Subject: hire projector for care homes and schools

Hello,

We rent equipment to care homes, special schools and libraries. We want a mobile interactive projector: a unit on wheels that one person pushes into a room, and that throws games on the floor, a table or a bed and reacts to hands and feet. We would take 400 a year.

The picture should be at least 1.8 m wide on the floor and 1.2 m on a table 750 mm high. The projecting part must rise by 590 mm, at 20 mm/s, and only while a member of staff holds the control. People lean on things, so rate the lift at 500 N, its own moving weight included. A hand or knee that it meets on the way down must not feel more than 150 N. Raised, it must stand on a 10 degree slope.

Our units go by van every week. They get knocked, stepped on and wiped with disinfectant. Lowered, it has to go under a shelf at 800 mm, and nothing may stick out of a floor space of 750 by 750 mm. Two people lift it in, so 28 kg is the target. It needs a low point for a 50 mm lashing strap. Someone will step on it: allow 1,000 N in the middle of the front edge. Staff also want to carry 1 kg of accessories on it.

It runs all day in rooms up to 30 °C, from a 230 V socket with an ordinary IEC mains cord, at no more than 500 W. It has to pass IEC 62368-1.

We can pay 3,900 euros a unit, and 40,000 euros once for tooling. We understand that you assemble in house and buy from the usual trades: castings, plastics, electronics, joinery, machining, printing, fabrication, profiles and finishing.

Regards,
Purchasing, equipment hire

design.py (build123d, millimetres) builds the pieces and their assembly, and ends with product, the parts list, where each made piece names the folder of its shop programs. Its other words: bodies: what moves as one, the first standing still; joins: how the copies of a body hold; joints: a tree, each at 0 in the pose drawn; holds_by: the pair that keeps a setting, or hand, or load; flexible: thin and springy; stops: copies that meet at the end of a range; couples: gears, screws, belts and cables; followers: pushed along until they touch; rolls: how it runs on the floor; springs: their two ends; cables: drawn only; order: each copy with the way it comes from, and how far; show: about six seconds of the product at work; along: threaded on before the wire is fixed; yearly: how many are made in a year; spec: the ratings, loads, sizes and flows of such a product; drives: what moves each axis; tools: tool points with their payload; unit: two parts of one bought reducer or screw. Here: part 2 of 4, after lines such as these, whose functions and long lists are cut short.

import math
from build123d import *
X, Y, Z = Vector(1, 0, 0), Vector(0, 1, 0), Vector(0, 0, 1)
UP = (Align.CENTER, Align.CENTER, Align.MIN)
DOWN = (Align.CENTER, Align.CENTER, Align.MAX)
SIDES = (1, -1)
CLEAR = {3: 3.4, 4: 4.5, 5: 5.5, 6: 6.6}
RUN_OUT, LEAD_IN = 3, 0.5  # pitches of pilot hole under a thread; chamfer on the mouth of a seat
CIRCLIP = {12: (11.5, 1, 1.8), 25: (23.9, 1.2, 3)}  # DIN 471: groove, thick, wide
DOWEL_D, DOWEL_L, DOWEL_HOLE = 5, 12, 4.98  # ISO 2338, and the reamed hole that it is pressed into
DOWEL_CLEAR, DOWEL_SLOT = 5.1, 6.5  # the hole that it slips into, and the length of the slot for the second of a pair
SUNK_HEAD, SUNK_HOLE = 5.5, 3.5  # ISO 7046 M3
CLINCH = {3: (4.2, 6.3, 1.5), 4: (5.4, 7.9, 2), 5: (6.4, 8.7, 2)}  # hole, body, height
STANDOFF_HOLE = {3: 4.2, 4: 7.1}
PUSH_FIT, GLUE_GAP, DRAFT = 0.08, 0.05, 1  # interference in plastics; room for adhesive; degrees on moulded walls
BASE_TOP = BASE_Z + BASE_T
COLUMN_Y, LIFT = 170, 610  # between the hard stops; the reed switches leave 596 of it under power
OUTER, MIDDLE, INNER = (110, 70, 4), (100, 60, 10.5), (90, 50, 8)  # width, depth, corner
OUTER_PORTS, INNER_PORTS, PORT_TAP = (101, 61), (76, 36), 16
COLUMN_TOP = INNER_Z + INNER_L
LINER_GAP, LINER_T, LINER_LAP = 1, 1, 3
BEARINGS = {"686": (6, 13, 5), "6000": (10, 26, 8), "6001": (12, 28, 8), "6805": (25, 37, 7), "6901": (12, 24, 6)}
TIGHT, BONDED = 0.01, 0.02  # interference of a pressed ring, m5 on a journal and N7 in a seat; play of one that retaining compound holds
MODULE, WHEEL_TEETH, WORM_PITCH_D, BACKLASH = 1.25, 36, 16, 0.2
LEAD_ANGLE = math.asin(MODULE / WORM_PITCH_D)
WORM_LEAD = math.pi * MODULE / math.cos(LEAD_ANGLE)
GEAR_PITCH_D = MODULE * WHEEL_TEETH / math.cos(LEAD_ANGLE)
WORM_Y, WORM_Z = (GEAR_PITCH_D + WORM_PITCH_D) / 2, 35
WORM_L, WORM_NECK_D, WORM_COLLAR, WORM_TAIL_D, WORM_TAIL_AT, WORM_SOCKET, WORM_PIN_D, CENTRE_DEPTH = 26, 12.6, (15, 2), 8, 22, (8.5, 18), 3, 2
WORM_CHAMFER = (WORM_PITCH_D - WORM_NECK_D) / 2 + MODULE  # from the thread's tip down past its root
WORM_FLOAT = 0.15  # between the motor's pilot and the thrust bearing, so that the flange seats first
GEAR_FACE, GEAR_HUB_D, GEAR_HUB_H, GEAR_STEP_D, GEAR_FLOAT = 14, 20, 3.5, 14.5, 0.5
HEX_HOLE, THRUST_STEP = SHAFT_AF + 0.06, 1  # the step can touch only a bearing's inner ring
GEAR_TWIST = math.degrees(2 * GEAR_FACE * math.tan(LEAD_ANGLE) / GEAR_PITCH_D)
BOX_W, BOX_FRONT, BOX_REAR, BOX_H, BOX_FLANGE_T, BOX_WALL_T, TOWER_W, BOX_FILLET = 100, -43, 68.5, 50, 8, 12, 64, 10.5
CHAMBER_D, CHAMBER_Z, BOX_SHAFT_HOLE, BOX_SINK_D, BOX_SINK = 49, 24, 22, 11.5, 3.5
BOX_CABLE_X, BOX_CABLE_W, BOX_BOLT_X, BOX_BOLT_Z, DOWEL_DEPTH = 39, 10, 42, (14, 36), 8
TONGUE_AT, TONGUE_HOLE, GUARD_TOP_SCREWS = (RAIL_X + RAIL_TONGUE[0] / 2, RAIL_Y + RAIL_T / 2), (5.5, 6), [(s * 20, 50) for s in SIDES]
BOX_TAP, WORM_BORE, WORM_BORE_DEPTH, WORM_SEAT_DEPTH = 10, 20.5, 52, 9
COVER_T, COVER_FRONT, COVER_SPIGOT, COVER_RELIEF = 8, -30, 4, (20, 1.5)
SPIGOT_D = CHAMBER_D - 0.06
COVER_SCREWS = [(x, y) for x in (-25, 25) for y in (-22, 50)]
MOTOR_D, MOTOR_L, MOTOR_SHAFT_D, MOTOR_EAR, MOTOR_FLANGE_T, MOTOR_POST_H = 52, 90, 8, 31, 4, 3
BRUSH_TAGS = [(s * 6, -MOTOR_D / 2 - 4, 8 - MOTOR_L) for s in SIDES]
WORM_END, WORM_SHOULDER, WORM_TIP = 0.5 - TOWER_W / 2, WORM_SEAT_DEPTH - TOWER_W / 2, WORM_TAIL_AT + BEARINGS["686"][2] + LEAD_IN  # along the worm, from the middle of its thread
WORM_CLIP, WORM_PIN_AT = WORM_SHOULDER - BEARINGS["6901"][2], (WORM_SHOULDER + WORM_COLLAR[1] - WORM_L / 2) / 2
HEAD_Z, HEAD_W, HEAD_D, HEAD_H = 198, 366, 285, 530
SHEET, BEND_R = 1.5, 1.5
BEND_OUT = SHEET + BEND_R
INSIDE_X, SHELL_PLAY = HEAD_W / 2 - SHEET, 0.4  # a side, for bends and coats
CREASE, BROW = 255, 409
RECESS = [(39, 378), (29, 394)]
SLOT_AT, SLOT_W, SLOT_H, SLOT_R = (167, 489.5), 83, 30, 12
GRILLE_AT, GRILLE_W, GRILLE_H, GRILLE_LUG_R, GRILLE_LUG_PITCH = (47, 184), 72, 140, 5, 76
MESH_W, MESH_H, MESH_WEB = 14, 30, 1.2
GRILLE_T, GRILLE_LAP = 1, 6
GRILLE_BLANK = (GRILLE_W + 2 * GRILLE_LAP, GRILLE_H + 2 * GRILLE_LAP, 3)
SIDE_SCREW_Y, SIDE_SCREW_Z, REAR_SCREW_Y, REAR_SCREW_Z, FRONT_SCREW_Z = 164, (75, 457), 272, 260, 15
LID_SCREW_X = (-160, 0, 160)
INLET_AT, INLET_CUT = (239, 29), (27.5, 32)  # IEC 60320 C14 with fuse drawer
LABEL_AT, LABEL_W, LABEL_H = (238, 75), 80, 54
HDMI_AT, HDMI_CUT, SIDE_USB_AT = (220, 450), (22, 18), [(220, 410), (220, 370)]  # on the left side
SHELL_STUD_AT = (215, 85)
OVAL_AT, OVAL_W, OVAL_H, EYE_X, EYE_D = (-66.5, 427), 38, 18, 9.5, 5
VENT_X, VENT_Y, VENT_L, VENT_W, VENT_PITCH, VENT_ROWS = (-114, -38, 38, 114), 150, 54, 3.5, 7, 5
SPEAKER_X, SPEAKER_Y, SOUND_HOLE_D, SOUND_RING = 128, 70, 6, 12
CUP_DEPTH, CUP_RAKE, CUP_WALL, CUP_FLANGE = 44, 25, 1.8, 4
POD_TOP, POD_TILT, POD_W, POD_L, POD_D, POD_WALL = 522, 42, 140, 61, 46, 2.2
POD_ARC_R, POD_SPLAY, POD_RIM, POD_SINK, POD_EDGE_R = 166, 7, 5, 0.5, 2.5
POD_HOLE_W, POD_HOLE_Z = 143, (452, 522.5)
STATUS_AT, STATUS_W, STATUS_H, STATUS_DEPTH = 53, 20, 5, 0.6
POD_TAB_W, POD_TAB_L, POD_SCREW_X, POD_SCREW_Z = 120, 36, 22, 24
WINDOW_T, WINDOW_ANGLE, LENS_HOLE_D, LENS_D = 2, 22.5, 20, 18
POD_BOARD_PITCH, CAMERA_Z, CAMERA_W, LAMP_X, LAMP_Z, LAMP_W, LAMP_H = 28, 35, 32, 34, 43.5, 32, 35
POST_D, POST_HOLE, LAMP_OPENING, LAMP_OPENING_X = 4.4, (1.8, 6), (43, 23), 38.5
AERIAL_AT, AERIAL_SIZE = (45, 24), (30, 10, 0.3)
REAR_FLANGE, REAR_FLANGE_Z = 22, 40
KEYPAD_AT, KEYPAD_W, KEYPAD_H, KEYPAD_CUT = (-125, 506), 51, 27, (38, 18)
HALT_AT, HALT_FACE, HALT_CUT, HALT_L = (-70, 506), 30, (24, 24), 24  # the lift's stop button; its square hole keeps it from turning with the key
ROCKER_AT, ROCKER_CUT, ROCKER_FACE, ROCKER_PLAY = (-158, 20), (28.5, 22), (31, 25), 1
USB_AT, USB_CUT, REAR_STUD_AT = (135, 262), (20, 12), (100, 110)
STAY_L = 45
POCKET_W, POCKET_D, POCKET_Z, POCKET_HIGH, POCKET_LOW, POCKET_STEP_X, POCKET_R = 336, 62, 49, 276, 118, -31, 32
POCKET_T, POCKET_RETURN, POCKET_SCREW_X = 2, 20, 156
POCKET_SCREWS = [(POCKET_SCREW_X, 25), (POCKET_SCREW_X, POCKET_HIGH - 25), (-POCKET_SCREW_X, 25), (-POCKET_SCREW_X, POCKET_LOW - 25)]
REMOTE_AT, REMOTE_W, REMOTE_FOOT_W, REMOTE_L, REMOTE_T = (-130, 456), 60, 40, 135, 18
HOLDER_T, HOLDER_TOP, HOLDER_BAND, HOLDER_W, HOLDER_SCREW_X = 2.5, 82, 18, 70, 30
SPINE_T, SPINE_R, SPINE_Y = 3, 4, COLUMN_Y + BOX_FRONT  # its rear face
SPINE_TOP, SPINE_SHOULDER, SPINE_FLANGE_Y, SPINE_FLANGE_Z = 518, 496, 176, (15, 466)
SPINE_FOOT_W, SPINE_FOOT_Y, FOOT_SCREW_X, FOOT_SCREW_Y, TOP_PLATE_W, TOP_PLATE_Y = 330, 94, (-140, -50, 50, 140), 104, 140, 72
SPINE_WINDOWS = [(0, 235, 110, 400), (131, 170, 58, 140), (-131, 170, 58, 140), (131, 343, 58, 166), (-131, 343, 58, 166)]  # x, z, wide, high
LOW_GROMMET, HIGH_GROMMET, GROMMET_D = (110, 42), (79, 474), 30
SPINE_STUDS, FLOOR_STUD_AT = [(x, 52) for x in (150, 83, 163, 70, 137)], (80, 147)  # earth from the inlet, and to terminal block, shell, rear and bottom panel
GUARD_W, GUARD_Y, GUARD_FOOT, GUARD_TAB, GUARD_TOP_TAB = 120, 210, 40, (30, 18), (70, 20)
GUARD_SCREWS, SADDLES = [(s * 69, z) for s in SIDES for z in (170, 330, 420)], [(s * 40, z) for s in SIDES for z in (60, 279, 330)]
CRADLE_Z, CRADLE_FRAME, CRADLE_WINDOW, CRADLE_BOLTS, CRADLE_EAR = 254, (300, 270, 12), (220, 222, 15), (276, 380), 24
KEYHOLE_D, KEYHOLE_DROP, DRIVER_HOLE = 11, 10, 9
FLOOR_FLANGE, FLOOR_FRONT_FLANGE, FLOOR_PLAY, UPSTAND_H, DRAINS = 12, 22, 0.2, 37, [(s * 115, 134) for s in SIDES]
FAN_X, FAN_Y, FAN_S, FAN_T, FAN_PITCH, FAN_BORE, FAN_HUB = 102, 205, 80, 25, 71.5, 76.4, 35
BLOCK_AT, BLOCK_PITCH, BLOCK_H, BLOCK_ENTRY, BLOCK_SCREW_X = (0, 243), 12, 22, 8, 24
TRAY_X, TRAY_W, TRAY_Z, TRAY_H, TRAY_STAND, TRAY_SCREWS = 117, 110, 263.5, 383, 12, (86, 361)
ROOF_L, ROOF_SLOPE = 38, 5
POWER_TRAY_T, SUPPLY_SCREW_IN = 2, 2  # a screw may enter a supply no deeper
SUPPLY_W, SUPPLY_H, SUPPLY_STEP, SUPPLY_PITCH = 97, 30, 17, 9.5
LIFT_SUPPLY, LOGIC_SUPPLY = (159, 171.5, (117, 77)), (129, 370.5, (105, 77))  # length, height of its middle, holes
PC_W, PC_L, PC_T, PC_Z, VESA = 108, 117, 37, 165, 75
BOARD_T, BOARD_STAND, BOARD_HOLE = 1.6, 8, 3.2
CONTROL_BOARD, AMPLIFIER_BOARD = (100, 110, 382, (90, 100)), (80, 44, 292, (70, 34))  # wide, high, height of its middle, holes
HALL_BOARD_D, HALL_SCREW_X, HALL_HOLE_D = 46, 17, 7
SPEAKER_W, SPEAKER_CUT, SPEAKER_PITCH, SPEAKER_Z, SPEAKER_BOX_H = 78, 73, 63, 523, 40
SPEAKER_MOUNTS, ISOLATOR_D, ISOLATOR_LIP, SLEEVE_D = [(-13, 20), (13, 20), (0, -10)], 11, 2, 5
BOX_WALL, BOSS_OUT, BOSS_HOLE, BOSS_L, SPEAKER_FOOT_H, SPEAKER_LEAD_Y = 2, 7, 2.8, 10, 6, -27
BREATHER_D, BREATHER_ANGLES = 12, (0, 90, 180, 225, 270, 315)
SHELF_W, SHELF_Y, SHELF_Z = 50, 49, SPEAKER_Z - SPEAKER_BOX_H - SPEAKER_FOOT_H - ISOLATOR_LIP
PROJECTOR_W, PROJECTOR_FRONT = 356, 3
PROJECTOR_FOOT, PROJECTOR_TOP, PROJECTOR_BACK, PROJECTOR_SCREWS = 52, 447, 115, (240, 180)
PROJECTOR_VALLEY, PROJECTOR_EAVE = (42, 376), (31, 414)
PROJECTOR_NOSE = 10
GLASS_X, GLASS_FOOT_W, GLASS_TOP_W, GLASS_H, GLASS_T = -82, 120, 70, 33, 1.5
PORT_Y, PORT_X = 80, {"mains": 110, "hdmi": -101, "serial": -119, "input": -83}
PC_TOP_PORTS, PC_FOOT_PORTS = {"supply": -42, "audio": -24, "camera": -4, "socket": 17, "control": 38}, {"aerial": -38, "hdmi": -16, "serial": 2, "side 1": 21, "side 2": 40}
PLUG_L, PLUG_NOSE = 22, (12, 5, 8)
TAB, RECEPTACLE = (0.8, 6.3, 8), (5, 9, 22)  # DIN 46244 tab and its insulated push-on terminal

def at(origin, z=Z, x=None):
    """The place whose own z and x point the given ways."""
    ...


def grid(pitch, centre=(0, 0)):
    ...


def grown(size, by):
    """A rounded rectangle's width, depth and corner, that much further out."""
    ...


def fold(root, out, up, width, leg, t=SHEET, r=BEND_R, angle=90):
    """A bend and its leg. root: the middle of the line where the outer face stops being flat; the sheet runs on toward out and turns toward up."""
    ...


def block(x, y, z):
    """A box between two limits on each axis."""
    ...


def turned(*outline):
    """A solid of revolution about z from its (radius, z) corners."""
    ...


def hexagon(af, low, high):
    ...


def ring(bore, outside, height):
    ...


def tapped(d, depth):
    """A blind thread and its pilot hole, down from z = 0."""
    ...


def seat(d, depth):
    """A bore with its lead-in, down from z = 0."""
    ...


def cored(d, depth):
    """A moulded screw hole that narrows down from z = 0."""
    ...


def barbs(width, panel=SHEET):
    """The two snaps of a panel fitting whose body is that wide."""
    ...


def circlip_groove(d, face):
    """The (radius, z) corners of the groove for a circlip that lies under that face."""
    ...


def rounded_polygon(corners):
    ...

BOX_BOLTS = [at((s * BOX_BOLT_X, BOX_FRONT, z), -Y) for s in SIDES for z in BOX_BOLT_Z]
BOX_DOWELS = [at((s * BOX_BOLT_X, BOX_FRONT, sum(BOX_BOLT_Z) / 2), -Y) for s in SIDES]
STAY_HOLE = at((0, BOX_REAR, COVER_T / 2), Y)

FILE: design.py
def make_gearbox():
    half, wall = TOWER_W / 2, BOX_FRONT + BOX_WALL_T
    with BuildPart() as box:
        with BuildSketch():
            Polygon((-BOX_W / 2, BOX_FRONT), (BOX_W / 2, BOX_FRONT), (BOX_W / 2, BOX_REAR), (-BOX_W / 2, BOX_REAR), align=None)
        extrude(amount=BOX_FLANGE_T)
        with BuildSketch() as tower:
            Polygon((-BOX_W / 2, BOX_FRONT), (BOX_W / 2, BOX_FRONT), (BOX_W / 2, wall), (half, wall), (half, BOX_REAR), (-half, BOX_REAR), (-half, wall), (-BOX_W / 2, wall), align=None)
            fillet([v for v in tower.vertices() if abs(abs(v.X) - half) + abs(v.Y - wall) < 0.01], BOX_FILLET)
        extrude(amount=BOX_H)
        with Locations((0, 0, CHAMBER_Z)):
            Hole(BOX_SHAFT_HOLE / 2)
            add(seat(BEARINGS["6001"][1] - TIGHT, BEARINGS["6001"][2]), mode=Mode.SUBTRACT)
        with Locations((0, 0, BOX_H)):
            add(seat(CHAMBER_D, BOX_H - CHAMBER_Z), mode=Mode.SUBTRACT)
            with Locations(*COVER_SCREWS):
                add(tapped(4, BOX_TAP), mode=Mode.SUBTRACT)
        with Locations(*[(x, y, BOX_FLANGE_T) for x, y in grid(INNER_PORTS)]):
            Cylinder(CLEAR[6] / 2, BOX_FLANGE_T, align=DOWN, mode=Mode.SUBTRACT)
            Cylinder(BOX_SINK_D / 2, BOX_SINK, align=DOWN, mode=Mode.SUBTRACT)
        with BuildSketch():  # the switches' leads are laid in from the side
            SlotCenterPoint((BOX_W / 2, 0), (BOX_CABLE_X, 0), BOX_CABLE_W)
        extrude(amount=BOX_FLANGE_T, mode=Mode.SUBTRACT)
        with Locations(at((*TONGUE_AT, 0), -Z)):
            add(seat(*TONGUE_HOLE), mode=Mode.SUBTRACT)
        with Locations(*[at((x, y, 0), -Z) for x, y in GUARD_TOP_SCREWS]):
            add(tapped(4, BOX_TAP), mode=Mode.SUBTRACT)
        with Locations(at((-half, WORM_Y, WORM_Z), -X)):
            add(seat(BEARINGS["6901"][1], WORM_SEAT_DEPTH), mode=Mode.SUBTRACT)
            Hole(WORM_BORE / 2, WORM_BORE_DEPTH)
            with Locations((0, 0, -WORM_BORE_DEPTH)):
                add(seat(BEARINGS["686"][1], TOWER_W - WORM_BORE_DEPTH), mode=Mode.SUBTRACT)
            with GridLocations(2 * MOTOR_EAR, 1, 2, 1):
                add(tapped(4, BOX_TAP), mode=Mode.SUBTRACT)
        with Locations(*BOX_BOLTS):
            Hole(3, BOX_WALL_T + BOX_FILLET)
        with Locations(*BOX_DOWELS):
            Hole(DOWEL_HOLE / 2, BOX_WALL_T + BOX_FILLET)
    return box.part


def make_gearbox_cover():
    with BuildPart() as cover:
        add(block((-TOWER_W / 2, TOWER_W / 2), (COVER_FRONT, BOX_REAR), (0, COVER_T)))
        add(turned((0, -COVER_SPIGOT), (SPIGOT_D / 2 - LEAD_IN, -COVER_SPIGOT), (SPIGOT_D / 2, LEAD_IN - COVER_SPIGOT), (SPIGOT_D / 2, 0), (0, 0)))
        with Locations(at((0, 0, -COVER_SPIGOT), -Z)):
            Hole(COVER_RELIEF[0] / 2, BEARINGS["6000"][2] + COVER_RELIEF[1])
            add(seat(BEARINGS["6000"][1] - TIGHT, BEARINGS["6000"][2]), mode=Mode.SUBTRACT)
        with Locations(*COVER_SCREWS):
            Hole(CLEAR[4] / 2)
        with Locations(STAY_HOLE):
            add(tapped(4, BOX_TAP), mode=Mode.SUBTRACT)
    return cover.part


def make_worm_wheel():
    pitch_r, pressure = GEAR_PITCH_D / 2, math.atan(math.tan(math.radians(20)) / math.cos(LEAD_ANGLE))
    base_r, root_r, tip_r = pitch_r * math.cos(pressure), pitch_r - 1.25 * MODULE, pitch_r + MODULE
    involute = lambda a: math.tan(a) - a
    half = lambda r: math.pi / 2 / WHEEL_TEETH - BACKLASH / GEAR_PITCH_D + involute(pressure) - involute(math.acos(min(base_r / r, 1)))
    polar = lambda r, a: (r * math.cos(a), r * math.sin(a))
    flank, step = (root_r, pitch_r - 0.3, tip_r), 2 * math.pi / WHEEL_TEETH
    with BuildSketch() as teeth:
        with BuildLine():
            for a in (k * step for k in range(WHEEL_TEETH)):
                for s in SIDES:
                    ThreePointArc(*[polar(r, a + s * half(r)) for r in flank])
                Line(polar(tip_r, a - half(tip_r)), polar(tip_r, a + half(tip_r)))
                Line(polar(root_r, a + half(root_r)), polar(root_r, a + step - half(root_r)))
        make_face()
    top = GEAR_FACE + GEAR_HUB_H
    with BuildPart() as wheel:
        add(Solid.extrude_linear_with_rotation(teeth.face(), (0, 0, 0), (0, 0, GEAR_FACE), GEAR_TWIST))
        add(turned((0, GEAR_FACE), (GEAR_HUB_D / 2, GEAR_FACE), (GEAR_HUB_D / 2, top - THRUST_STEP), (GEAR_STEP_D / 2, top - THRUST_STEP), (GEAR_STEP_D / 2, top), (0, top)))
        add(hexagon(HEX_HOLE, 0, top), mode=Mode.SUBTRACT)
    return wheel.part


def worm_groove():
    """Root radius, tip radius, and the groove's width at the root."""
    return WORM_PITCH_D / 2 - 1.25 * MODULE, WORM_PITCH_D / 2 + MODULE, WORM_LEAD / 2 - 2.5 * MODULE * math.tan(math.radians(20))


def make_worm():
    """The thread is centred on the origin, where a groove crosses +x. The bearing at its socket takes the thrust both ways, and that on its tail floats."""
    root_r, tip_r, floor = worm_groove()
    mouth = floor + 2 * (tip_r + 0.3 - root_r) * math.tan(math.radians(20))
    with BuildPart() as groove:
        with BuildLine() as path:
            Helix(WORM_LEAD, WORM_LEAD, WORM_PITCH_D / 2)
        with BuildSketch(Plane.XZ):
            Polygon((root_r, -floor / 2), (tip_r + 0.3, -mouth / 2), (tip_r + 0.3, mouth / 2), (root_r, floor / 2), align=None)
        sweep(path=path.line, is_frenet=True)
    journal, tail = (BEARINGS["6901"][0] + TIGHT) / 2, (BEARINGS["686"][0] - BONDED) / 2
    collar_r, neck = WORM_COLLAR[0] / 2, WORM_SHOULDER + WORM_COLLAR[1]
    with BuildPart() as worm:
        Cylinder(tip_r, WORM_L, rotation=(0, 0, 45))
        chamfer(worm.edges().filter_by(GeomType.CIRCLE), WORM_CHAMFER)  # the thread runs out blunt
        for k in range(-5, 5):
            add(Pos(0, 0, k * WORM_LEAD) * groove.part, mode=Mode.SUBTRACT)
        add(turned((0, WORM_END), (journal - 0.3, WORM_END), (journal, WORM_END + 0.3), (journal, WORM_SHOULDER), (collar_r, WORM_SHOULDER), (collar_r, neck), (WORM_NECK_D / 2, neck),
                   (WORM_NECK_D / 2, -WORM_L / 2), (0, -WORM_L / 2)))
        add(turned((0, WORM_L / 2), (WORM_TAIL_D / 2, WORM_L / 2), (WORM_TAIL_D / 2, WORM_TAIL_AT), (tail, WORM_TAIL_AT), (tail, WORM_TIP - LEAD_IN), (tail - LEAD_IN, WORM_TIP),
                   (CENTRE_DEPTH * math.tan(math.radians(30)), WORM_TIP), (0, WORM_TIP - CENTRE_DEPTH)))
        add(turned(*circlip_groove(12, WORM_CLIP)[1:3], (collar_r, WORM_CLIP), (collar_r, WORM_CLIP - CIRCLIP[12][1] - 0.1)), mode=Mode.SUBTRACT)
        with Locations(at((0, 0, WORM_END), -Z)):
            add(seat(*WORM_SOCKET), mode=Mode.SUBTRACT)
        with Locations(at((0, 0, WORM_PIN_AT), X)):
            Cylinder(WORM_PIN_D / 2, 2 * WORM_NECK_D, mode=Mode.SUBTRACT)
    return worm.part


def make_worm_pin():
    return ring(WORM_PIN_D - 1.2, WORM_PIN_D, 12)


def make_motor():
    """The flange seats on z = 0 and the shaft points to +z; the pilot's rim shuts in the worm's thrust bearing."""
    pilot, long = BEARINGS["6901"][1] / 2 - 0.03, WORM_SEAT_DEPTH - BEARINGS["6901"][2] - WORM_FLOAT
    with BuildPart() as motor:
        with BuildSketch():
            Circle(MOTOR_D / 2)
            SlotCenterToCenter(2 * MOTOR_EAR, 11)
            with GridLocations(2 * MOTOR_EAR, 1, 2, 1):
                Circle(CLEAR[4] / 2, mode=Mode.SUBTRACT)
        extrude(amount=-MOTOR_FLANGE_T)
        add(turned((0, -MOTOR_L), (MOTOR_D / 2 - 2, -MOTOR_L), (MOTOR_D / 2, 2 - MOTOR_L), (MOTOR_D / 2, -1), (pilot, -1), (pilot, long - LEAD_IN), (pilot - LEAD_IN, long), (WORM_BORE / 2, long),
                   (WORM_BORE / 2, 0), (0, 0)))
        add(turned((0, 12 - MOTOR_L), (17, 12 - MOTOR_L), (17, -12), (0, -12)), mode=Mode.SUBTRACT)  # room of the armature
        Hole(MOTOR_SHAFT_D / 2 + 0.03)
        with Locations(*[(s * HALL_SCREW_X, 0, -MOTOR_L - MOTOR_POST_H) for s in SIDES]):
            Cylinder(3, MOTOR_POST_H, align=UP)
            Cylinder(1.5, 7, align=UP, mode=Mode.SUBTRACT)
        with Locations(*BRUSH_TAGS):
            Box(0.8, 6, 4.8, align=(Align.CENTER, Align.MIN, Align.CENTER))
    return motor.part


def make_motor_rotor():
    """Its slotted end turns the worm by the cross pin, and takes no thrust or side load."""
    r, tail, pin = MOTOR_SHAFT_D / 2, -MOTOR_L - 12, TOWER_W / 2 + WORM_PIN_AT
    with BuildPart() as rotor:
        add(turned((0, tail), (2.5, tail), (2.5, -MOTOR_L), (r, -MOTOR_L), (r, 12.1 - MOTOR_L), (9, 12.1 - MOTOR_L), (9, 26 - MOTOR_L), (16.5, 26 - MOTOR_L), (16.5, -16), (7, -16), (7, -12.1), (r, -12.1),
                   (r, pin + 2.5 - LEAD_IN), (r - LEAD_IN, pin + 2.5), (0, pin + 2.5)))
        with Locations((0, 0, pin - 2.5)):
            Box(2 * MOTOR_SHAFT_D, WORM_PIN_D + 0.06, 6, align=UP, mode=Mode.SUBTRACT)
    return rotor.part


def make_encoder_magnet():
    return ring(5 + GLUE_GAP, 18, 4)


def make_hall_board():
    with BuildPart() as board:
        with BuildSketch():
            Circle(HALL_BOARD_D / 2)
            Circle(HALL_HOLE_D / 2, mode=Mode.SUBTRACT)
            with GridLocations(2 * HALL_SCREW_X, 1, 2, 1):
                Circle(BOARD_HOLE / 2, mode=Mode.SUBTRACT)
        extrude(amount=BOARD_T)
    return board.part


def make_stay():
    with BuildPart() as stay:
        add(hexagon(7, 0, STAY_L))
        Cylinder(2, 8, align=DOWN)
        with Locations((0, 0, STAY_L)):
            Hole(2, 10)
    return stay.part


# ---------------------------------------------------------------- places in the head

COLUMN_TOP_H = BASE_TOP + COLUMN_TOP - HEAD_Z
STAY_Z = COLUMN_TOP_H + BOX_H + COVER_T / 2
POD = at((0, 0, POD_TOP), (0, -math.sin(math.radians(POD_TILT)), -math.cos(math.radians(POD_TILT))))
POD_ARC = at((0, 0, POD_L), (0, -math.cos(math.radians(POD_SPLAY)), math.sin(math.radians(POD_SPLAY)))) * Pos(0, -POD_ARC_R)
POD_FLOOR = at((0, -POD_D, 0), (0, -math.cos(math.radians(DRAFT)), math.sin(math.radians(DRAFT))))
POD_SCREW_HOLES = [POD_FLOOR * Pos(s * POD_SCREW_X, POD_SCREW_Z) for s in SIDES]
STATUS = Rot(DRAFT, 0, 0) * at((0, 0, STATUS_AT), Y)
CAMERA_HOLES = [(x, y, CAMERA_Z) for x, y in grid((POD_BOARD_PITCH, POD_BOARD_PITCH), (0, -POD_D / 2))]
LAMP_HOLES = [(x, y, LAMP_Z) for x, y in grid((2 * LAMP_X, POD_BOARD_PITCH), (0, -POD_D / 2))]
WINDOW_H, WINDOW_R = POD_D - 2 * POD_RIM, POD_ARC_R - POD_SINK - WINDOW_T
SIDE_HOLES = [at((s * HEAD_W / 2, SIDE_SCREW_Y, z), X * s) for s in SIDES for z in SIDE_SCREW_Z]
FRONT_HOLE = at((0, 0, FRONT_SCREW_Z), -Y)
REAR_HOLES = [at((s * HEAD_W / 2, REAR_SCREW_Y, REAR_SCREW_Z), X * s) for s in SIDES]
LID_HOLES = [at((x, REAR_SCREW_Y, HEAD_H)) for x in LID_SCREW_X]
FOOT_HOLES = [at((x, FOOT_SCREW_Y, 0), -Z) for x in FOOT_SCREW_X]
FAN_HOLES = [(s * (FAN_X - k * FAN_PITCH / 2), FAN_Y + k * FAN_PITCH / 2) for s in SIDES for k in SIDES]  # clear of the inlet's and the rocker's terminals
BLOCK_HOLES = [(BLOCK_AT[0] + s * BLOCK_SCREW_X, BLOCK_AT[1]) for s in SIDES]
SPINE_BOLTS, SPINE_DOWELS = [[(place.position.X, COLUMN_TOP_H + place.position.Z) for place in places] for places in (BOX_BOLTS, BOX_DOWELS)]
KEYHOLES = grid(CRADLE_BOLTS, (0, CRADLE_Z))
FLOOR_REAR = HEAD_D - SHEET - FLOOR_PLAY
TRAY_HOLES = [p for s in SIDES for p in grid(TRAY_SCREWS, (s * TRAY_X, TRAY_Z))]
ISOLATOR_HOLES = [at((s * SPEAKER_X + x, SPEAKER_Y + y, SHELF_Z - SPINE_T), -Z) for s in SIDES for x, y in SPEAKER_MOUNTS]
GROMMET_HOLES = [(s * x, z) for s in SIDES for x, z in (LOW_GROMMET, HIGH_GROMMET)]
GLASS = at((GLASS_X, *PROJECTOR_VALLEY), (0, PROJECTOR_VALLEY[1] - PROJECTOR_EAVE[1], PROJECTOR_EAVE[0] - PROJECTOR_VALLEY[0]))


def rear(spot, y=HEAD_D):
    """A place on a face that looks to the rear, with its own y upward."""
    return at((spot[0], y, spot[1]), Y, -X)


def front(spot, y):
    return at((spot[0], y, spot[1]), -Y)


def side(s, spot, x=HEAD_W / 2):
    return at((s * x, *spot), X * s, Y * s)


# ---------------------------------------------------------------- shell

def make_shell():
    """The lower front and both sides, folded from one blank."""
    high, flat = HEAD_H - SHEET, HEAD_W / 2 - BEND_OUT
    with BuildPart() as shell:
        with BuildSketch(Plane.YZ.offset(INSIDE_X), Plane.YZ.offset(-HEAD_W / 2)):
            add(rounded_polygon([(BEND_OUT, 0, 0), (HEAD_D, 0, 0), (HEAD_D, high, 0), (SHEET, high, BEND_R), (SHEET, BROW, 0), *[(*corner, 3) for corner in RECESS[::-1]], (BEND_OUT, CREASE, 0)]))
            with Locations(SLOT_AT):
                RectangleRounded(SLOT_W, SLOT_H, SLOT_R, mode=Mode.SUBTRACT)
            with Locations(GRILLE_AT):
                RectangleRounded(GRILLE_W, GRILLE_H, 3, mode=Mode.SUBTRACT)
                with Locations(*[(-GRILLE_W / 2 - 2, s * GRILLE_LUG_PITCH / 2) for s in SIDES]):
                    Circle(GRILLE_LUG_R)
            with Locations(*[(SIDE_SCREW_Y, z) for z in SIDE_SCREW_Z], (REAR_SCREW_Y, REAR_SCREW_Z)):
                Circle(CLEAR[4] / 2, mode=Mode.SUBTRACT)
        extrude(amount=SHEET, dir=X)
        add(block((-flat, flat), (0, SHEET), (0, CREASE)))
        for s in SIDES:
            add(fold((s * flat, 0, CREASE / 2), X * s, Y, CREASE, 1))
        with BuildSketch(Plane.YZ):
            with Locations(INLET_AT):
                RectangleRounded(*INLET_CUT, 2)
            with Locations(SHELL_STUD_AT):
                Circle(2)
        extrude(amount=HEAD_W, mode=Mode.SUBTRACT)
        with BuildSketch(Plane.YZ):
            for spots, cut in (([HDMI_AT], HDMI_CUT), (SIDE_USB_AT, USB_CUT)):
                with Locations(*spots):
                    RectangleRounded(*cut, 0.8)
        extrude(amount=-HEAD_W, mode=Mode.SUBTRACT)
        with Locations(FRONT_HOLE):
            Hole(CLEAR[4] / 2, SHEET)
    return shell.part


def make_lid():
    """The perforated top and the brow, folded from one blank."""
    slope = POD_TILT + DRAFT
    tab_root = (POD * POD_FLOOR).position.Z - (POD * POD_FLOOR).position.Y / math.tan(math.radians(slope)) - BEND_OUT * math.tan(math.radians(slope / 2))
    with BuildPart() as lid:
        with BuildSketch(Plane.XY.offset(HEAD_H)):
            Polygon((-HEAD_W / 2, BEND_OUT), (HEAD_W / 2, BEND_OUT), (HEAD_W / 2, HEAD_D), (-HEAD_W / 2, HEAD_D), align=None)
            with Locations(*[(x, VENT_Y) for x in VENT_X]):
                with GridLocations(1, VENT_PITCH, 1, VENT_ROWS):
                    SlotOverall(VENT_L, VENT_W, mode=Mode.SUBTRACT)
            with Locations(*[(s * SPEAKER_X, SPEAKER_Y) for s in SIDES]):
                for k in range(4):
                    with PolarLocations(k * SOUND_RING, max(6 * k, 1)):
                        Circle(SOUND_HOLE_D / 2, mode=Mode.SUBTRACT)
        extrude(amount=-SHEET)
        with Locations(*LID_HOLES):
            CounterSinkHole(SUNK_HOLE / 2, SUNK_HEAD / 2, SHEET, 90)
        add(fold((0, BEND_OUT, HEAD_H), -Y, -Z, HEAD_W, HEAD_H - BEND_OUT - BROW))
        with BuildSketch(Plane.XZ):
            with Locations((0, sum(POD_HOLE_Z) / 2)):
                RectangleRounded(POD_HOLE_W, POD_HOLE_Z[1] - POD_HOLE_Z[0], 2)
            with Locations(OVAL_AT):
                SlotOverall(OVAL_W, OVAL_H)
        extrude(amount=-SHEET, mode=Mode.SUBTRACT)
        add(block((-POD_TAB_W / 2, POD_TAB_W / 2), (0, SHEET), (POD_HOLE_Z[0], tab_root)))  # the tab that carries the pod
        add(fold((0, 0, tab_root), Z, Y, POD_TAB_W, POD_TAB_L, angle=slope))
        with Locations(*[POD * hole * Pos(0, 0, SHEET) for hole in POD_SCREW_HOLES]):
            Hole(CLEAR[4] / 2, SHEET)
    return lid.part

def make_rear_panel():
    flat, top = INSIDE_X - SHELL_PLAY - BEND_OUT, HEAD_H - SHEET - BEND_OUT
    with BuildPart() as panel:
        add(block((-flat, flat), (-SHEET, 0), (0, top)))
        add(block((-flat - BEND_OUT, flat + BEND_OUT), (-SHEET, 0), (0, REAR_FLANGE_Z - 2)))
        for s in SIDES:
            add(fold((s * flat, 0, (REAR_FLANGE_Z + top - 1) / 2), X * s, -Y, top - 1 - REAR_FLANGE_Z, REAR_FLANGE - BEND_OUT))
        add(fold((0, 0, top), Z, -Y, 2 * flat - 2, REAR_FLANGE - BEND_OUT))
        for holes, d in ((REAR_HOLES, 4), (LID_HOLES, 3)):
            with Locations(*[Pos(0, -HEAD_D) * hole * Pos(0, 0, -SHEET) for hole in holes]):
                Hole(CLINCH[d][0] / 2, SHEET + SHELL_PLAY)
        with BuildSketch(Plane.XZ):
            for spot, cut in ((KEYPAD_AT, KEYPAD_CUT), (HALT_AT, HALT_CUT), (ROCKER_AT, [size + 2 * ROCKER_PLAY for size in ROCKER_FACE]), (USB_AT, USB_CUT)):
                with Locations(spot):
                    RectangleRounded(*cut, 0.8)
            with Locations((0, STAY_Z), *[(x, POCKET_Z + z) for x, z in POCKET_SCREWS]):
                Circle(CLEAR[4] / 2)
            with Locations(*[(REMOTE_AT[0] + s * HOLDER_SCREW_X, REMOTE_AT[1] - HOLDER_TOP - HOLDER_BAND / 2) for s in SIDES]):
                Circle(CLEAR[3] / 2)
            with Locations(REAR_STUD_AT):
                Circle(2)
        extrude(amount=SHEET, mode=Mode.SUBTRACT)
    return panel.part


def make_bottom_panel():
    """An upstand on its rear flange carries the mains rocker, so that no live wire hangs on the rear panel."""
    half, near, far = INSIDE_X - SHELL_PLAY - BEND_OUT, SHEET + BEND_OUT, FLOOR_REAR - BEND_OUT
    with BuildPart() as panel:
        with BuildSketch():
            Polygon((-half, near), (half, near), (half, far), (-half, far), align=None)
            with Locations((0, COLUMN_Y)):
                RectangleRounded(*grown(OUTER, LINER_GAP + LINER_T), mode=Mode.SUBTRACT)
            with Locations(FLOOR_STUD_AT):
                Circle(2, mode=Mode.SUBTRACT)
            with Locations(*DRAINS):
                SlotOverall(40, 4, mode=Mode.SUBTRACT)  # for what runs off the trays' roofs
            with Locations(*[(x, FOOT_SCREW_Y) for x in FOOT_SCREW_X], *FAN_HOLES, *BLOCK_HOLES):
                Circle(CLEAR[4] / 2, mode=Mode.SUBTRACT)
            for s in SIDES:  # fan guards
                for r in (13, 20, 27, 34):
                    for k in range(4):
                        gap = math.degrees(3.5 / r)
                        SlotArc(Edge.make_circle(r, Plane((s * FAN_X, FAN_Y, 0)), 90 * k + gap, 90 * k + 90 - gap), 4.5, mode=Mode.SUBTRACT)
        extrude(amount=SHEET)
        add(fold((0, near, 0), -Y, Z, 2 * half - 4, FLOOR_FRONT_FLANGE - BEND_OUT))
        for s in SIDES:
            add(fold((s * half, (near + far) / 2, 0), X * s, Z, far - near - 4, FLOOR_FLANGE - BEND_OUT))
        add(fold((0, far, 0), Y, Z, 2 * half - 4, FLOOR_FLANGE - BEND_OUT))
        add(block((2 - half, 2 * ROCKER_AT[0] + half - 2), (FLOOR_REAR - SHEET, FLOOR_REAR), (FLOOR_FLANGE, UPSTAND_H)))
        with BuildSketch(Plane(rear(ROCKER_AT, FLOOR_REAR))):
            RectangleRounded(*ROCKER_CUT, 0.8)
        extrude(amount=-SHEET, mode=Mode.SUBTRACT)
        with Locations(FRONT_HOLE * Pos(0, 0, -SHEET)):
            Hole(CLINCH[4][0] / 2, SHEET)
    return panel.part


def make_liner():
    """Edging in the bottom panel's opening: it rubs on the column when the head is pushed."""
    with BuildPart() as liner:
        with BuildSketch(Plane.XY.offset(-LINER_T)):
            RectangleRounded(*grown(OUTER, LINER_GAP + LINER_T + LINER_LAP))
            RectangleRounded(*grown(OUTER, LINER_GAP), mode=Mode.SUBTRACT)
        extrude(amount=SHEET + 2 * LINER_T)
        with BuildSketch():
            Rectangle(HEAD_W, HEAD_D)
            RectangleRounded(*grown(OUTER, LINER_GAP + LINER_T), mode=Mode.SUBTRACT)
        extrude(amount=SHEET, mode=Mode.SUBTRACT)
    return liner.part


def make_pocket():
    t, out = POCKET_T, 2 * POCKET_T
    flat = POCKET_W / 2 - out
    with BuildPart() as pocket:
        with BuildSketch(Plane.XZ.offset(-POCKET_D)) as face:
            Polygon((-flat, out), (flat, out), (flat, POCKET_HIGH), (POCKET_STEP_X, POCKET_HIGH), (POCKET_STEP_X, POCKET_LOW), (-flat, POCKET_LOW), align=None)
            fillet([v for v in face.vertices() if abs(v.X - POCKET_STEP_X) < 0.01], POCKET_R)
        extrude(amount=t)
        add(fold((0, POCKET_D, out), -Z, -Y, 2 * flat - 1, POCKET_D - out - 0.5, t, t))
        for s, high in ((1, POCKET_HIGH), (-1, POCKET_LOW)):
            foot = out + 0.5
            add(fold((s * flat, POCKET_D, (foot + high) / 2), X * s, -Y, high - foot, POCKET_D - 2 * out, t, t))
            add(fold((s * POCKET_W / 2, out, (foot + high) / 2), -Y, -X * s, high - foot, POCKET_RETURN - out, t, t))
        with Locations(*[front(spot, 0) for spot in POCKET_SCREWS]):
            Hole(CLINCH[4][0] / 2, t)
    return pocket.part


def make_grille():
    """A diamond mesh, two thirds open, for the projector's own blowers. Its optics are sealed and need no filter."""
    share = 1 - MESH_WEB * math.hypot(MESH_W, MESH_H) / (MESH_W * MESH_H)
    half_w, half_h = share * MESH_W / 2, share * MESH_H / 2
    cell = rounded_polygon([(half_w, 0, 2), (0, half_h, 2), (-half_w, 0, 2), (0, -half_h, 2)])
    with BuildPart() as grille:
        with BuildSketch():
            RectangleRounded(*GRILLE_BLANK)
            for row in range(-4, 5):
                with Locations((0, row * MESH_H / 2)):
                    with GridLocations(MESH_W, 1, 5 - row % 2, 1):
                        add(cell, mode=Mode.SUBTRACT)
        extrude(amount=GRILLE_T)
    return grille.part


def cup_slice(low, high, low_grow, high_grow):
    """A length of the hand cup along its raked axis; at each end it is grown by that much from the outside of the lip."""
    rake = math.tan(math.radians(CUP_RAKE))
    with BuildPart() as length:
        for z, grow in ((low, low_grow), (high, high_grow)):
            with BuildSketch(Plane((0, (SHEET / 2 - z) * rake, z))):
                RectangleRounded(*grown((SLOT_W, SLOT_H - SHEET * rake, SLOT_R), grow - 0.15))
        loft()
    return length.part


def cup_form(grow, low, high):
    """The hand cup's drafted form, grown by that much from its inner face."""
    with BuildPart() as form:
        add(cup_slice(low, high, *[grow - CUP_WALL + z * math.tan(math.radians(DRAFT)) for z in (low, high)]))
        fillet(form.edges().group_by(Axis.Z)[0], CUP_WALL + grow)
    return form.part


def make_hand_cup():
    """Its flange seats on the inside of the shell at z = 0, and its lip lines the slot. It rises behind the wall, so the fingers hook under its roof."""
    with BuildPart() as cup:
        add(cup_form(CUP_WALL, -CUP_DEPTH, -CUP_WALL))
        add(cup_slice(-CUP_WALL, 0, CUP_FLANGE, CUP_FLANGE))
        flange_back = cup.faces().filter_by(Plane.XY).sort_by(Axis.Z)[1]
        fillet(flange_back.inner_wires()[0].edges(), CUP_WALL / 2)
        add(cup_slice(0, SHEET, 0, 0))
        add(cup_form(0, CUP_WALL - CUP_DEPTH, SHEET), mode=Mode.SUBTRACT)
    return cup.part


def make_label():
    with BuildPart() as label:
        with BuildSketch():
            RectangleRounded(LABEL_W, LABEL_H, 2)
        extrude(amount=0.2)
    return label.part


def make_bezel():
    with BuildPart() as bezel:
        with BuildSketch(Plane.XY.offset(-SHEET)):
            SlotOverall(OVAL_W + 6, OVAL_H + 6)
        extrude(amount=-2.5)
        with BuildSketch(Plane.XY.offset(-SHEET)):
            SlotOverall(OVAL_W - 1, OVAL_H - 1)
        extrude(amount=SHEET - 0.5)
        with Locations((EYE_X, 0, -0.5)):
            Cylinder(EYE_D / 2 + 2, 0.5, align=UP)
            Hole(EYE_D / 2 + 0.1)
        with BuildSketch():
            for start in (15, -80):
                SlotArc(Edge.make_circle(6.5, Plane((EYE_X, 0, 0)), start, start + 65), 2)
            with Locations((-12, 0), (-3, 0)):
                SlotOverall(9, 1.5, rotation=90)
        extrude(amount=-2.5, mode=Mode.SUBTRACT)
    return bezel.part


def make_ir_receiver():
    return turned((0, -8), (3.5, -8), (3.5, -4), (EYE_D / 2, -4), (EYE_D / 2, -0.6), (1.5, 0), (0, 0))


# ---------------------------------------------------------------- sensor pod

def pod_sector(outer, inner, angle, low, high, flare=0):
    """Part of a ring about the axis of the pod's curved face, in that axis's own place."""
    with BuildPart() as sector:
        with BuildSketch(Plane.XZ.rotated((0, 0, 90 - angle))):
            Polygon((inner, low), (outer, low - flare), (outer, high + flare), (inner, high), align=None)
        revolve(axis=Axis.Z, revolution_arc=2 * angle)
    return sector.part


def pod_form(wall, arc_r, edge_r):
    """The pod's drafted form, less that wall, up to a curved face."""
    with BuildPart() as form:
        with BuildSketch():
            with Locations((0, -POD_D / 2)):
                Rectangle(POD_W - 2 * wall, POD_D - 2 * wall)
        extrude(amount=2 * POD_L, taper=DRAFT)
        with Locations(POD_ARC):
            Cylinder(arc_r, 4 * POD_D, mode=Mode.INTERSECT)
        fillet([e for e in form.edges() if e.center().Z > 1], edge_r)
    return form.part


def pod_moulding():
    with BuildPart() as room:
        add(pod_form(POD_WALL, WINDOW_R - 1.6, 1))
        with Locations(*CAMERA_HOLES, *LAMP_HOLES):  # posts for the boards
            Cone(POST_D / 2, POST_D / 2 + 0.3, 30, align=UP, mode=Mode.SUBTRACT)
    with BuildPart() as pod:
        add(pod_form(0, POD_ARC_R, POD_EDGE_R))
        add(room.part, mode=Mode.SUBTRACT)
        add(POD_ARC * pod_sector(POD_ARC_R + 1, WINDOW_R, WINDOW_ANGLE + 0.1, POD_RIM - 0.2, POD_RIM + WINDOW_H + 0.2, 0.55), mode=Mode.SUBTRACT)
        with BuildSketch(Plane((0, -POD_D / 2, CAMERA_Z))):
            Circle(LENS_HOLE_D / 2)
            with GridLocations(2 * LAMP_OPENING_X, 1, 2, 1):
                RectangleRounded(*LAMP_OPENING, 3)  # behind the window
        extrude(amount=POD_L, mode=Mode.SUBTRACT)
        with Locations(*[at(spot, -Z) for spot in CAMERA_HOLES + LAMP_HOLES]):
            add(cored(*POST_HOLE), mode=Mode.SUBTRACT)
        with BuildSketch(STATUS):  # the status light's recess
            SlotOverall(STATUS_W, STATUS_H)
        extrude(amount=-STATUS_DEPTH, mode=Mode.SUBTRACT)
    return pod.part


def make_pod():
    with BuildPart() as pod:
        add(pod_moulding())
        with Locations(*POD_SCREW_HOLES):
            Hole(CLEAR[4] / 2, POD_WALL + 1)
    return pod.part


def make_pod_window():
    """Tinted acrylic that lets the lamps' infrared through."""
    with BuildPart() as window:
        add(pod_sector(WINDOW_R + WINDOW_T, WINDOW_R, WINDOW_ANGLE, 0, WINDOW_H))
        with Locations(at((0, POD_ARC_R, WINDOW_H / 2), Y)):
            Hole(LENS_HOLE_D / 2, 10)
    return window.part


def make_camera():
    with BuildPart() as camera:
        Box(CAMERA_W, CAMERA_W, BOARD_T, align=DOWN)
        with Locations(*grid((POD_BOARD_PITCH, POD_BOARD_PITCH))):
            Hole(1.2)
        Box(16, 16, 9, align=UP)
        add(turned((0, 9), (6, 9), (6, 19), (LENS_D / 2, 20), (LENS_D / 2, 27), (LENS_D / 2 - 2, 27), (LENS_D / 2 - 3, 26), (0, 27)))
        with Locations((0, 0, -BOARD_T)):
            Box(12, 6, 5, align=DOWN)  # USB socket
    return camera.part


def make_aerial():
    """It is stuck inside the plastic pod, which stands out of the metal case."""
    with BuildPart() as aerial:
        Box(*AERIAL_SIZE, align=UP)
        Box(3, 4, 2, align=UP)
    return aerial.part


def board(width, height, holes, hole=BOARD_HOLE):
    with BuildPart() as laminate:
        with BuildSketch():
            RectangleRounded(width, height, 2)
            with Locations(*holes):
                Circle(hole / 2, mode=Mode.SUBTRACT)
        extrude(amount=BOARD_T)
    return laminate.part


def make_lamp_board():
    return board(LAMP_W, LAMP_H, [(0, s * POD_BOARD_PITCH / 2) for s in SIDES], 2.5)


def make_control_board():
    return board(*CONTROL_BOARD[:2], grid(CONTROL_BOARD[3]))


def make_amplifier_board():
    return board(*AMPLIFIER_BOARD[:2], grid(AMPLIFIER_BOARD[3]))


# ---------------------------------------------------------------- chassis

def make_spine():
    """Its rear face lies on y = 0."""
    out = SPINE_T + SPINE_R
    half, foot, top, (low, high) = INSIDE_X - SHELL_PLAY - out, SHEET + out, SPINE_TOP - out, SPINE_FLANGE_Z
    inside, outside, shelf, relief = SPEAKER_X - SHELF_W / 2, SPEAKER_X + SHELF_W / 2, SHELF_Z - out, SHELF_Z - out - SPINE_T
    with BuildPart() as spine:
        with BuildSketch(Plane.XZ):
            Polygon((0, foot), (half, foot), (half, high), (outside, high), (outside, shelf), (inside, shelf), (inside, relief), (inside - SPINE_T, relief), (inside - SPINE_T, SPINE_SHOULDER),
                    (TOP_PLATE_W / 2, SPINE_SHOULDER), (TOP_PLATE_W / 2, top), (0, top), align=None)
            mirror(about=Plane.YZ)
            for x, z, wide, tall in SPINE_WINDOWS:
                with Locations((x, z)):
                    RectangleRounded(wide, tall, 10, mode=Mode.SUBTRACT)
            with Locations(*KEYHOLES):  # the projector hangs in them by its cradle's screws
                SlotCenterPoint((0, KEYHOLE_DROP / 2), (0, 0), CLEAR[5], mode=Mode.SUBTRACT)
                with Locations((0, KEYHOLE_DROP)):
                    Circle(KEYHOLE_D / 2, mode=Mode.SUBTRACT)
            with Locations(SPINE_DOWELS[1]):  # one dowel places the spine, and this one only levels it
                SlotOverall(DOWEL_SLOT, DOWEL_CLEAR, mode=Mode.SUBTRACT)
            for spots, d in ((SPINE_BOLTS, CLEAR[6]), (SPINE_DOWELS[:1], DOWEL_CLEAR), (TRAY_HOLES, STANDOFF_HOLE[4]), (GROMMET_HOLES, GROMMET_D), (SPINE_STUDS, 4), (GUARD_SCREWS, CLINCH[4][0])):
                with Locations(*spots):
                    Circle(d / 2, mode=Mode.SUBTRACT)
        extrude(amount=SPINE_T)
        for s in SIDES:
            add(fold((s * half, -SPINE_T, (low + high) / 2), X * s, Y, high - low, SPINE_FLANGE_Y - SPINE_Y - SPINE_R, SPINE_T, SPINE_R))
        add(fold((0, 0, foot), -Z, -Y, SPINE_FOOT_W, SPINE_Y - SPINE_FOOT_Y - out, SPINE_T, SPINE_R))
        add(fold((0, 0, top), Z, -Y, TOP_PLATE_W, SPINE_Y - TOP_PLATE_Y - out, SPINE_T, SPINE_R))
        for s in SIDES:  # shelves for the speakers
            add(fold((s * SPEAKER_X, 0, shelf), Z, -Y, SHELF_W, SPINE_Y - SHELF_Y - out, SPINE_T, SPINE_R))
        with Locations(*[Pos(0, -SPINE_Y) * hole for hole in ISOLATOR_HOLES]):
            Hole(ISOLATOR_D / 2, SPINE_T)
        with Locations(*[Pos(0, -SPINE_Y) * hole * Pos(0, 0, -SHEET) for hole in SIDE_HOLES + FOOT_HOLES]):
            Hole(CLINCH[4][0] / 2, SPINE_T + SHELL_PLAY)
    return spine.part


def make_column_guard():
    """It keeps the wiring off the column, and closes the spine into a box that is also screwed to the underside of the gearbox. Its back lies on y = 0."""
    deep, flat, top, (tab_w, tab_l) = GUARD_Y - SPINE_Y, GUARD_W / 2 - BEND_OUT, COLUMN_TOP_H - BEND_OUT, GUARD_TAB
    with BuildPart() as guard:
        add(block((-flat, flat), (-SHEET, 0), (GUARD_FOOT, top)))
        for s in SIDES:
            add(fold((s * flat, 0, (GUARD_FOOT + top - 10) / 2), X * s, -Y, top - 10 - GUARD_FOOT, deep - 2 * BEND_OUT))
        for x, z in GUARD_SCREWS:
            s = math.copysign(1, x)
            add(fold((s * (GUARD_W / 2 - SHEET), BEND_OUT - deep, z), -Y, X * s, tab_w, tab_l - BEND_OUT))
        add(fold((0, -SHEET, top), Z, Y, GUARD_TOP_TAB[0], GUARD_TOP_TAB[1] - BEND_OUT))
        with Locations(*[front(spot, -deep) for spot in GUARD_SCREWS], *[(x, COLUMN_Y + y - GUARD_Y, COLUMN_TOP_H) for x, y in GUARD_TOP_SCREWS]):
            Hole(CLEAR[4] / 2, SHEET)
    return guard.part


def make_cradle():
    with BuildPart() as cradle:
        with BuildSketch():
            RectangleRounded(*CRADLE_FRAME)
            with GridLocations(CRADLE_BOLTS[0], 1, 2, 1):
                SlotCenterToCenter(CRADLE_BOLTS[1], CRADLE_EAR, rotation=90)
            RectangleRounded(*CRADLE_WINDOW, mode=Mode.SUBTRACT)
            with Locations(*grid(PROJECTOR_SCREWS)):
                Circle(CLEAR[4] / 2, mode=Mode.SUBTRACT)
            with Locations(*grid(CRADLE_BOLTS)):
                Circle(CLINCH[5][0] / 2, mode=Mode.SUBTRACT)
        extrude(amount=SPINE_T)
    return cradle.part


def tray(s, t, *patterns):
    """The tray for that side, with holes of the given size at each pattern. Its top is folded into a roof, which sheds toward the spine what comes through the lid's vents."""
    driver = (s * (TRAY_X - CRADLE_BOLTS[0] / 2), CRADLE_Z + CRADLE_BOLTS[1] / 2 - TRAY_Z)  # the way to the cradle's upper screw
    with BuildPart() as plate:
        with BuildSketch() as outline:
            Rectangle(TRAY_W, TRAY_H)
            fillet(outline.vertices().group_by(Axis.Y)[0], 4)
            for spots, d in ((grid(TRAY_SCREWS), CLEAR[4]), ([driver], DRIVER_HOLE), *patterns):
                with Locations(*spots):
                    Circle(d / 2, mode=Mode.SUBTRACT)
        extrude(amount=t)
        add(fold((0, TRAY_H / 2, 0), Y, Z, TRAY_W, ROOF_L, t, t, 90 - ROOF_SLOPE))
    return plate.part


SUPPLY_HOLES = [p for _, z, holes in (LIFT_SUPPLY, LOGIC_SUPPLY) for p in grid(holes[::-1], (0, z - TRAY_Z))]
BOARD_HOLES = [p for _, _, z, holes in (CONTROL_BOARD, AMPLIFIER_BOARD) for p in grid(holes, (0, z - TRAY_Z))]
PC_HOLES = grid((VESA, VESA), (0, PC_Z - TRAY_Z))  # VESA 75


def make_power_tray():
    return tray(1, POWER_TRAY_T, (SUPPLY_HOLES, CLEAR[3]), ([(0, z - TRAY_Z + s * 30) for _, z, _ in (LIFT_SUPPLY, LOGIC_SUPPLY) for s in SIDES], 52))


def make_computer_tray():
    return tray(-1, SHEET, (PC_HOLES, CLEAR[4]), (BOARD_HOLES, STANDOFF_HOLE[3]), ([(0, z - TRAY_Z) for z in (PC_Z, CONTROL_BOARD[2])], 76))


def make_speaker_box():
    """The driver seats on z = 0; three feet stand on the isolators. Its floor is open, so the whole head is the cabinet."""
    r, floor = SPEAKER_CUT / 2, BOX_WALL - SPEAKER_BOX_H
    with BuildPart() as box:
        with BuildSketch():
            Circle(r + BOX_WALL)
        extrude(amount=-SPEAKER_BOX_H, taper=DRAFT)
        fillet(box.edges().group_by(Axis.Z)[0], 1 + BOX_WALL)
        with BuildSketch():
            with Locations(*grid((SPEAKER_PITCH, SPEAKER_PITCH))):
                Circle(BOSS_OUT / 2)
        extrude(amount=-BOSS_L, taper=DRAFT)
        with BuildSketch():
            with PolarLocations(r + 4, 4, 45):
                Rectangle(7, BOX_WALL)
        extrude(amount=1 - BOSS_L, taper=DRAFT)
        with BuildSketch(Plane.XY.offset(-SPEAKER_BOX_H)):
            with Locations(*SPEAKER_MOUNTS):
                Circle(BOSS_OUT / 2 + 0.5)
        extrude(amount=-SPEAKER_FOOT_H, taper=DRAFT)
        underside = box.faces().filter_by_position(Axis.Z, -SPEAKER_BOX_H - 0.01, 0.01 - SPEAKER_BOX_H).filter_by(Plane.XY)[0]
        fillet([wire.edge() for wire in underside.inner_wires()], BOX_WALL / 2)
        with BuildSketch():
            Circle(r)
        extrude(amount=floor, taper=DRAFT, mode=Mode.SUBTRACT)
        fillet(box.edges().filter_by_position(Axis.Z, floor - 0.01, floor + 0.01), 1)
        with Locations(*[at((x, y, 0)) for x, y in grid((SPEAKER_PITCH, SPEAKER_PITCH))], *[at((x, y, -SPEAKER_BOX_H - SPEAKER_FOOT_H), -Z) for x, y in SPEAKER_MOUNTS]):
            add(cored(BOSS_HOLE, BOSS_L), mode=Mode.SUBTRACT)
        with Locations(*[Rot(0, 0, angle) * Pos(-SPEAKER_LEAD_Y, 0, floor) for angle in BREATHER_ANGLES]):
            add(cored(BREATHER_D, BOX_WALL), mode=Mode.SUBTRACT)
    return box.part


def make_speaker():
    a = SPEAKER_CUT / 2 - 1.5
    with BuildPart() as speaker:
        with BuildSketch():
            Circle(SPEAKER_W / 2)
            for angle in (45, -45):
                SlotCenterToCenter(SPEAKER_PITCH * math.sqrt(2), 9, rotation=angle)
            with Locations(*grid((SPEAKER_PITCH, SPEAKER_PITCH))):
                Circle(2, mode=Mode.SUBTRACT)
        extrude(amount=0.8)
        add(turned((0, -34), (24, -34), (25, -31), (25, -20), (28, -20), (a + 0.9, 0), (a + 0.9, 2), (a - 3, 3.2), (a - 6, 2), (0, 2)))
        add(turned((0, -12), (6, -13), (10, -16), (a - 6, 1), (a - 6, 4), (0, 4)), mode=Mode.SUBTRACT)  # the cone
        add(block((-5, 5), (-31, -24), (-22, -20)))  # solder tags
    return speaker.part


def make_speaker_gasket():
    """As the lid squeezes it, from 6.5."""
    return ring(SPEAKER_CUT - 1, SPEAKER_W + 4, HEAD_H - SHEET - SPEAKER_Z - 0.8)


# ---------------------------------------------------------------- bought units in the head

def glass_outline(grow=0):
    with BuildSketch() as outline:
        Polygon((-GLASS_FOOT_W / 2 - grow, 2 - grow), (GLASS_FOOT_W / 2 + grow, 2 - grow), (GLASS_TOP_W / 2 + grow, 2 + GLASS_H + grow), (-GLASS_TOP_W / 2 - grow, 2 + GLASS_H + grow), align=None)
        fillet(outline.vertices(), 1.5)
    return outline.sketch


def make_projector():
    half, feet = PROJECTOR_W / 2, SPINE_Y - 2 * SPINE_T
    with BuildPart() as projector:
        with BuildSketch(Plane.YZ):
            Polygon((PROJECTOR_FRONT, PROJECTOR_FOOT), (PROJECTOR_BACK, PROJECTOR_FOOT), (PROJECTOR_BACK, PROJECTOR_TOP), (PROJECTOR_NOSE, PROJECTOR_TOP), (PROJECTOR_NOSE, PROJECTOR_EAVE[1] + 2),
                    PROJECTOR_EAVE, PROJECTOR_VALLEY, (PROJECTOR_FRONT, CREASE), align=None)
        extrude(amount=half, both=True)
        extrude(GLASS * glass_outline(), amount=-GLASS_T - 0.5, mode=Mode.SUBTRACT)
        with Locations(*[rear(spot, feet) for spot in grid(PROJECTOR_SCREWS, (0, CRADLE_Z))]):
            Cylinder(7, feet - PROJECTOR_BACK, align=DOWN)
            Hole(2, 10)
        with BuildSketch(Plane.YZ.offset(half), Plane.YZ.offset(4 - half)):  # air inlet and outlet
            with Locations(GRILLE_AT):
                with GridLocations(1, 11, 1, 12):
                    Rectangle(GRILLE_W - 6, 7)
        extrude(amount=-4, mode=Mode.SUBTRACT)
        with Locations(*[(x, PORT_Y, PROJECTOR_FOOT) for x in PORT_X.values()]):
            Box(*PLUG_NOSE, align=UP, mode=Mode.SUBTRACT)
    return projector.part


def make_projector_glass():
    with BuildPart() as glass:
        extrude(glass_outline(), amount=GLASS_T)
    return glass.part


def make_plug(width, depth):
    """A lead's keyed plug; its shoulder seats on z = 0."""
    with BuildPart() as plug:
        with BuildSketch():
            RectangleRounded(width, depth, 2)
        extrude(amount=PLUG_L)
        Box(PLUG_NOSE[0], PLUG_NOSE[1] + PUSH_FIT, PLUG_NOSE[2], align=DOWN)
    return plug.part


def make_computer():
    with BuildPart() as pc:
        with BuildSketch():
            RectangleRounded(PC_W, PC_L, 4)
        extrude(amount=PC_T)
        chamfer(pc.edges().group_by(Axis.Z)[-1], 1.5)
        with Locations(*grid((VESA, VESA))):
            Cylinder(2, 7, align=UP, mode=Mode.SUBTRACT)
        with Locations(*[pc_port(x, 1) for x in PC_TOP_PORTS.values()], *[pc_port(x, -1) for x in PC_FOOT_PORTS.values()]):
            Box(*PLUG_NOSE, align=DOWN, mode=Mode.SUBTRACT)
        with Locations((0, 0, PC_T)):
            with GridLocations(7, 1, 11, 1):
                Box(3, 70, 3, mode=Mode.SUBTRACT)  # air slots
    return pc.part


def pc_port(x, s):
    return at((x, s * PC_L / 2, PC_T / 2), Y * s)


def supply_terminal(length, k):
    """L, N, earth, minus, minus, plus, plus for k from 0 to 6."""
    return Vector(length / 2 - 2, -SUPPLY_W / 2 + 3 + (k + 0.5) * SUPPLY_PITCH, SUPPLY_H - 12)


def make_supply(length, holes):
    edge = length / 2 - SUPPLY_STEP
    with BuildPart() as supply:
        add(block((-length / 2, edge), (-SUPPLY_W / 2, SUPPLY_W / 2), (0, SUPPLY_H)))
        Box(length, SUPPLY_W, 1.5, align=UP)
        add(block((edge, length / 2 - 2), (2.25 - SUPPLY_W / 2, 3.75 - SUPPLY_W / 2 + 7 * SUPPLY_PITCH), (0, SUPPLY_H - 5)))
        with Locations(*[supply_terminal(length, k) + Vector(-6.5, 0, 2) for k in range(7)]):
            Box(14, SUPPLY_PITCH - 1.5, 8, align=UP, mode=Mode.SUBTRACT)
            Cylinder(3.3, 2.5, align=UP)
        with Locations((-SUPPLY_STEP / 2, 0, SUPPLY_H)):
            with GridLocations(8, 42, int(length / 8) - 4, 2):
                Box(4, 36, 2, mode=Mode.SUBTRACT)
        with Locations(*grid(holes)):
            Cylinder(3.5, SUPPLY_SCREW_IN + 2, align=UP)
            Cylinder(1.5, SUPPLY_SCREW_IN + 1, align=UP, mode=Mode.SUBTRACT)
    return supply.part


def make_fan_frame():
    with BuildPart() as frame:
        with BuildSketch(Plane.XY, Plane.XY.offset(FAN_T - 4)):
            RectangleRounded(FAN_S, FAN_S, 3.5)
        extrude(amount=4)
        Cylinder(FAN_S / 2 - 0.2, FAN_T, align=UP)
        with Locations(*grid((FAN_PITCH, FAN_PITCH))):
            Cylinder(4, FAN_T, align=UP)
        Hole(FAN_BORE / 2)
        Cylinder(FAN_HUB / 2, 3, align=UP)
        Box(FAN_BORE + 1, 4, 3, align=UP)
        Box(4, FAN_BORE + 1, 3, align=UP)
        Cylinder(2, 18, align=UP)
        with Locations(*grid((FAN_PITCH, FAN_PITCH))):
            Hole(2.15)
    return frame.part


def make_fan_rotor():
    with BuildPart() as rotor:
        add(turned((2.03, 3.1), (FAN_HUB / 2, 3.1), (FAN_HUB / 2, FAN_T - 3), (FAN_HUB / 2 - 2, FAN_T - 1), (0, FAN_T - 1), (0, 18.1), (2.03, 18.1)))
        with PolarLocations(26, 7):
            with Locations((0, 0, 13)):
                Box(21, 21, 1.2, rotation=(48, 0, 0))
    return rotor.part


def block_entry(pole, k):
    return Vector(BLOCK_AT[0] + (pole - 1) * BLOCK_PITCH, BLOCK_AT[1] + (k - 1.5) * 7, SHEET + BLOCK_H - BLOCK_ENTRY)


def make_terminal_block():
    with BuildPart() as terminals:
        with BuildSketch():
            SlotCenterToCenter(2 * BLOCK_SCREW_X, 11)
            with GridLocations(2 * BLOCK_SCREW_X, 1, 2, 1):
                Circle(CLEAR[4] / 2, mode=Mode.SUBTRACT)
        extrude(amount=3)
        Box(3 * BLOCK_PITCH, 32, BLOCK_H, align=UP)
        with Locations((0, 0, BLOCK_H)):
            with GridLocations(BLOCK_PITCH, 7, 3, 4):
                Hole(1.6, BLOCK_ENTRY)
    return terminals.part


INLET_TABS = [(-7, 3), (7, 3), (0, 7)]


def make_inlet():
    with BuildPart() as inlet:
        with BuildSketch():
            RectangleRounded(31, 36, 2)
        extrude(amount=3)
        with BuildSketch():
            RectangleRounded(INLET_CUT[0] - 0.4, INLET_CUT[1] - 0.4, 2.3)
        extrude(amount=-24)
        with BuildSketch(Plane.XY.offset(3)):
            Polygon((-12.3, -3.3), (12.3, -3.3), (12.3, 8.3), (7.3, 13.3), (-7.3, 13.3), (-12.3, 8.3), align=None)
        extrude(amount=-16.5, mode=Mode.SUBTRACT)
        with Locations(*[(x, y, -14) for x, y in INLET_TABS]):
            Box(2, 4, 15.5, align=UP)
            with Locations((0, 0, -10)):
                Box(*TAB, align=DOWN)
        with BuildSketch(Plane.XY.offset(3)):  # fuse drawer
            with Locations((0, -10.2)):
                Rectangle(24, 8)
                Rectangle(23, 7, mode=Mode.SUBTRACT)
        extrude(amount=-1.5, mode=Mode.SUBTRACT)
        add(barbs(INLET_CUT[0]))
    return inlet.part


ROCKER_TABS = grid((10, 11))  # each pole joins the two tabs that lie in line along x, the way it rocks
